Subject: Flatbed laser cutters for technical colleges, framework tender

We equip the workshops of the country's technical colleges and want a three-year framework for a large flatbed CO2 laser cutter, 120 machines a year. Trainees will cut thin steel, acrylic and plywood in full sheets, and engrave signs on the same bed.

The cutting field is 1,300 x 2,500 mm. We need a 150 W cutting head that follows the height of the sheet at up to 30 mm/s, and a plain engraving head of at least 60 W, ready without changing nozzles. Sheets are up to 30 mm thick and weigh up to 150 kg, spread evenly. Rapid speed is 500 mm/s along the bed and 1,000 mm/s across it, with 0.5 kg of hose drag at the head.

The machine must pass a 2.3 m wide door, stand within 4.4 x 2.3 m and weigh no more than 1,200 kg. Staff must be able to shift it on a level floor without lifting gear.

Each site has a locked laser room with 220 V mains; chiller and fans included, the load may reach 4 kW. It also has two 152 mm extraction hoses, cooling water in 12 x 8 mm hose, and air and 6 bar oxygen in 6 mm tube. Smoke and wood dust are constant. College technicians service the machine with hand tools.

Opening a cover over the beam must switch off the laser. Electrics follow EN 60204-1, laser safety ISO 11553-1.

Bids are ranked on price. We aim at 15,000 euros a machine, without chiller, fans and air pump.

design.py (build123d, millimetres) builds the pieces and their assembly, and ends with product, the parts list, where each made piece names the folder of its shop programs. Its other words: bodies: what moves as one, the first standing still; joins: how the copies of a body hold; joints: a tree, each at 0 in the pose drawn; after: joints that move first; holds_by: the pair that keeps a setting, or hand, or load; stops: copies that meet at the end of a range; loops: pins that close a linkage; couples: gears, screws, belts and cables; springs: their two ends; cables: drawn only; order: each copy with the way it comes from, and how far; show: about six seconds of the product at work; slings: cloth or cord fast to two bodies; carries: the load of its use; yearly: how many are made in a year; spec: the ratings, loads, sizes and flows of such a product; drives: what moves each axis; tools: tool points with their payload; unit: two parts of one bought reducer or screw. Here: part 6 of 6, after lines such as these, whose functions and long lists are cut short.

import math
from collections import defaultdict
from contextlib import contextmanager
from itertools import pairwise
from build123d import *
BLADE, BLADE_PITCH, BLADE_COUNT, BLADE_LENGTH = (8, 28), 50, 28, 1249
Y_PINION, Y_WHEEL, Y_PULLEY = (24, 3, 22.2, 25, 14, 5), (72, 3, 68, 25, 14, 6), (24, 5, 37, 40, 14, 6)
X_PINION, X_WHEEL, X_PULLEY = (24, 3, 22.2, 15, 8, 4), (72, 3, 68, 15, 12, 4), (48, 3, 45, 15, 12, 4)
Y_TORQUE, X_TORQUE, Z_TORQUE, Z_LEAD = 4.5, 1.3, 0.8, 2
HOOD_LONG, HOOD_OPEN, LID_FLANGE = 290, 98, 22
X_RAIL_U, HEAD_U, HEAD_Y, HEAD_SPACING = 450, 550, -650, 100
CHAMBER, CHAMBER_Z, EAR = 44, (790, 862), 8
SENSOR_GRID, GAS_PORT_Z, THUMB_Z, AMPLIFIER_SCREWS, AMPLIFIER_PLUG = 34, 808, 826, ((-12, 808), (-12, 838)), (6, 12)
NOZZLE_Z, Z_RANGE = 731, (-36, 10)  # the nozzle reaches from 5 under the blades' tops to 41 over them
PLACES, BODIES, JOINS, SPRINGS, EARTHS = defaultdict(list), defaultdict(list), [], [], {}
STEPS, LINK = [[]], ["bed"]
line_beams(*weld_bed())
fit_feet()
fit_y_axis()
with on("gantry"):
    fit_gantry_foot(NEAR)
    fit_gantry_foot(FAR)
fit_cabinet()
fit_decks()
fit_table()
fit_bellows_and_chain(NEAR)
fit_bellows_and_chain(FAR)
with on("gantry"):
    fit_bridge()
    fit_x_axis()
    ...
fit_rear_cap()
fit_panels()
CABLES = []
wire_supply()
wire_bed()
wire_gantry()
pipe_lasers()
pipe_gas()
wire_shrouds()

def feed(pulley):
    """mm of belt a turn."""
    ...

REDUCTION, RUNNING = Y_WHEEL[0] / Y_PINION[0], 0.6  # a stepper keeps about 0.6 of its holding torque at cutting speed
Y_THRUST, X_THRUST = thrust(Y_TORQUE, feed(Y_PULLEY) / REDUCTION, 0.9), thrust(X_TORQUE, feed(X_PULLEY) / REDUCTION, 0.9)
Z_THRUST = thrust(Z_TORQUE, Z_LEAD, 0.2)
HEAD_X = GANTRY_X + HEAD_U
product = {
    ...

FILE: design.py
    "couples": [
        {"follows": "Y shaft", "drive": "Y", "ratio": 360 / feed(Y_PULLEY), "between": ["Y belt clamp-1", "Y pulley-1"], "belt": "Y belt-1"},
        {"follows": "Near Y idler", "drive": "Y shaft", "ratio": 1, "between": ["Y pulley-2", "Y pulley-1"], "belt": "Y belt-1"},
        {"follows": "Far Y idler", "drive": "Y shaft", "ratio": 1, "between": ["Y pulley-4", "Y pulley-3"], "belt": "Y belt-2"},
        {"follows": "Y rotor", "drive": "Y shaft", "ratio": REDUCTION, "between": ["Y pinion-1", "Y wheel-1"], "belt": "Y reducer belt-1"},
        {"follows": "X shaft", "drive": "X", "ratio": 360 / feed(X_PULLEY), "between": ["X belt jaw-1", "X pulley-2"], "belt": "X belt-1"},
        {"follows": "X idler", "drive": "X shaft", "ratio": 1, "between": ["X pulley-1", "X pulley-2"], "belt": "X belt-1"},
        {"follows": "X rotor", "drive": "X shaft", "ratio": REDUCTION, "between": ["X pinion-1", "X wheel-1"], "belt": "X reducer belt-1"},
        {"follows": "Z rotor", "drive": "Z", "ratio": -360 / Z_LEAD, "between": ["Z lead screw-1", "Lead nut-1"], "unit": True},
    ],
    "drives": [
        {"joint": "Y", "by": ["Y motor-1", "Y rotor-1"], "rated": round(RUNNING * Y_THRUST), "peak": Y_THRUST, "speed": 500},
        {"joint": "X", "by": ["X motor-1", "X rotor-1"], "rated": round(RUNNING * X_THRUST), "peak": X_THRUST, "speed": 1000},
        {"joint": "Z", "by": ["Z motor-1", "Z lead screw-1"], "rated": round(RUNNING * Z_THRUST), "peak": Z_THRUST, "speed": 30},
    ],
    "tools": [{"on": "Cutting nozzle-1", "at": [HEAD_X, HEAD_Y, NOZZLE_Z], "payload_kg": 0.5}],
    "springs": SPRINGS,
    "slings": [*[[f"{piece}-{k}", "bed", "gantry"] for piece in ("Rear bellows", "Front bellows", "Y drag chain") for k in (1, 2)],
               ["X drag chain-1", "gantry", "carriage"]],
    # 220 V, 18 A in use and 25 A at most, in 4 mm2: mains lead, gland, main switch, breaker with residual-current trip, filter, terminals.
    #   Earth leads run from the terminals to studs on the plate (screwed bare to the frame), console, both doors, rear panel, tube tray,
    #   hatch and both end boxes; the work clip earths the sheet to the console.
    #   Fused branches in 1 mm2. From the terminals: socket strip (16 A, in 2.5 mm2; chiller, fans, air pump) and 24 V supply (2 A).
    #   Behind the contactor: 48 V supply (4 A). Behind it and the laser contactor: both laser supplies (10 A and 6 A).
    # 48 V, 10 A: Y driver (8.3 A) to the Y motor (5.8 A) along the floor; X driver (8 A) to the X motor (5.2 A) by the near chain.
    # 24 V, 6 A: motion controller with keypad and X and Y home switches; height controller with amplifier and Z limit switches; both fans;
    #   interlock board; and, through a 4 A fuse and the key switch, the stop relay.
    # Stop relay: reads both stop buttons in series on two channels. It closes only when the start button is pressed and let go while the
    #   contactor's mirror contact is shut, so freeing a stop button starts nothing. Its contacts feed (1) the contactor's coil; (2) the guard
    #   relay, both gas valves, which the controller switches to 0 V, and the Z driver (2.2 A), for the Z motor (2 A) by the near and the small
    #   chain; (3) the controller's stop input, which ends the job and calls for homing.
    # Guard relay: reads the switches of hatch, hood and both end shrouds in series on two channels, and is started in the same way. Its contacts feed the laser
    #   contactor's coil, so that an open lid or a missing shroud takes the mains off both laser supplies, and, in series with the flow switch, the interlock board's
    #   relay. One contact of that relay closes the protect inputs of both laser supplies; the other tells the controller, which pauses the job.
    # 40 kV, 38 mA and 28 kV, 28 mA: from the supplies' shrouded sockets, in 50 kV silicone cable with an earthed screen, between the dividers
    #   of the far chain to the booted anodes (red); back from the output ends, outside the dividers, through the meters (black).
    # Water runs by the far chain through both tubes in series and leaves by the flow switch. Oxygen and air keep to the other side of the bed,
    #   in hoses without a joint, and reach the heads by a lane of their own in the near chain, and by the small chain.
    "cables": CABLES,
    "order": STEPS[0],
    "show": [{"move": {"X": 900, "Y": -200}, "seconds": 1.5}, {"move": {"Z": -29}, "seconds": 1, "steady": True}, {"move": {"hood": HOOD_OPEN}, "seconds": 0.6},
             {"move": {"X": 150}, "seconds": 1, "steady": True}, {"move": {"Y": -900}, "seconds": 1.4, "steady": True},
             {"move": {"X": 900}, "seconds": 1, "steady": True}, {"move": {"Y": -200}, "seconds": 1.4, "steady": True},
             {"move": {"Z": 0, "hood": 0}, "seconds": 1, "steady": True}, {"move": {"X": 0, "Y": 0}, "seconds": 1.5}],
    "carries": [{"on": [f"Blade-{k + 1}" for k in range(2 * BLADE_COUNT)], "newtons": 1500}],
    "spec": {"grams": 1000000, "volts": 220, "watts": 4000,
             "flows": [{"of": "oxygen", "bar": 6, "in": [HEAD_X + CHAMBER / 2 + 12, HEAD_Y, GAS_PORT_Z], "out": [HEAD_X, HEAD_Y, NOZZLE_Z + 2], "bore": 2}]},
}
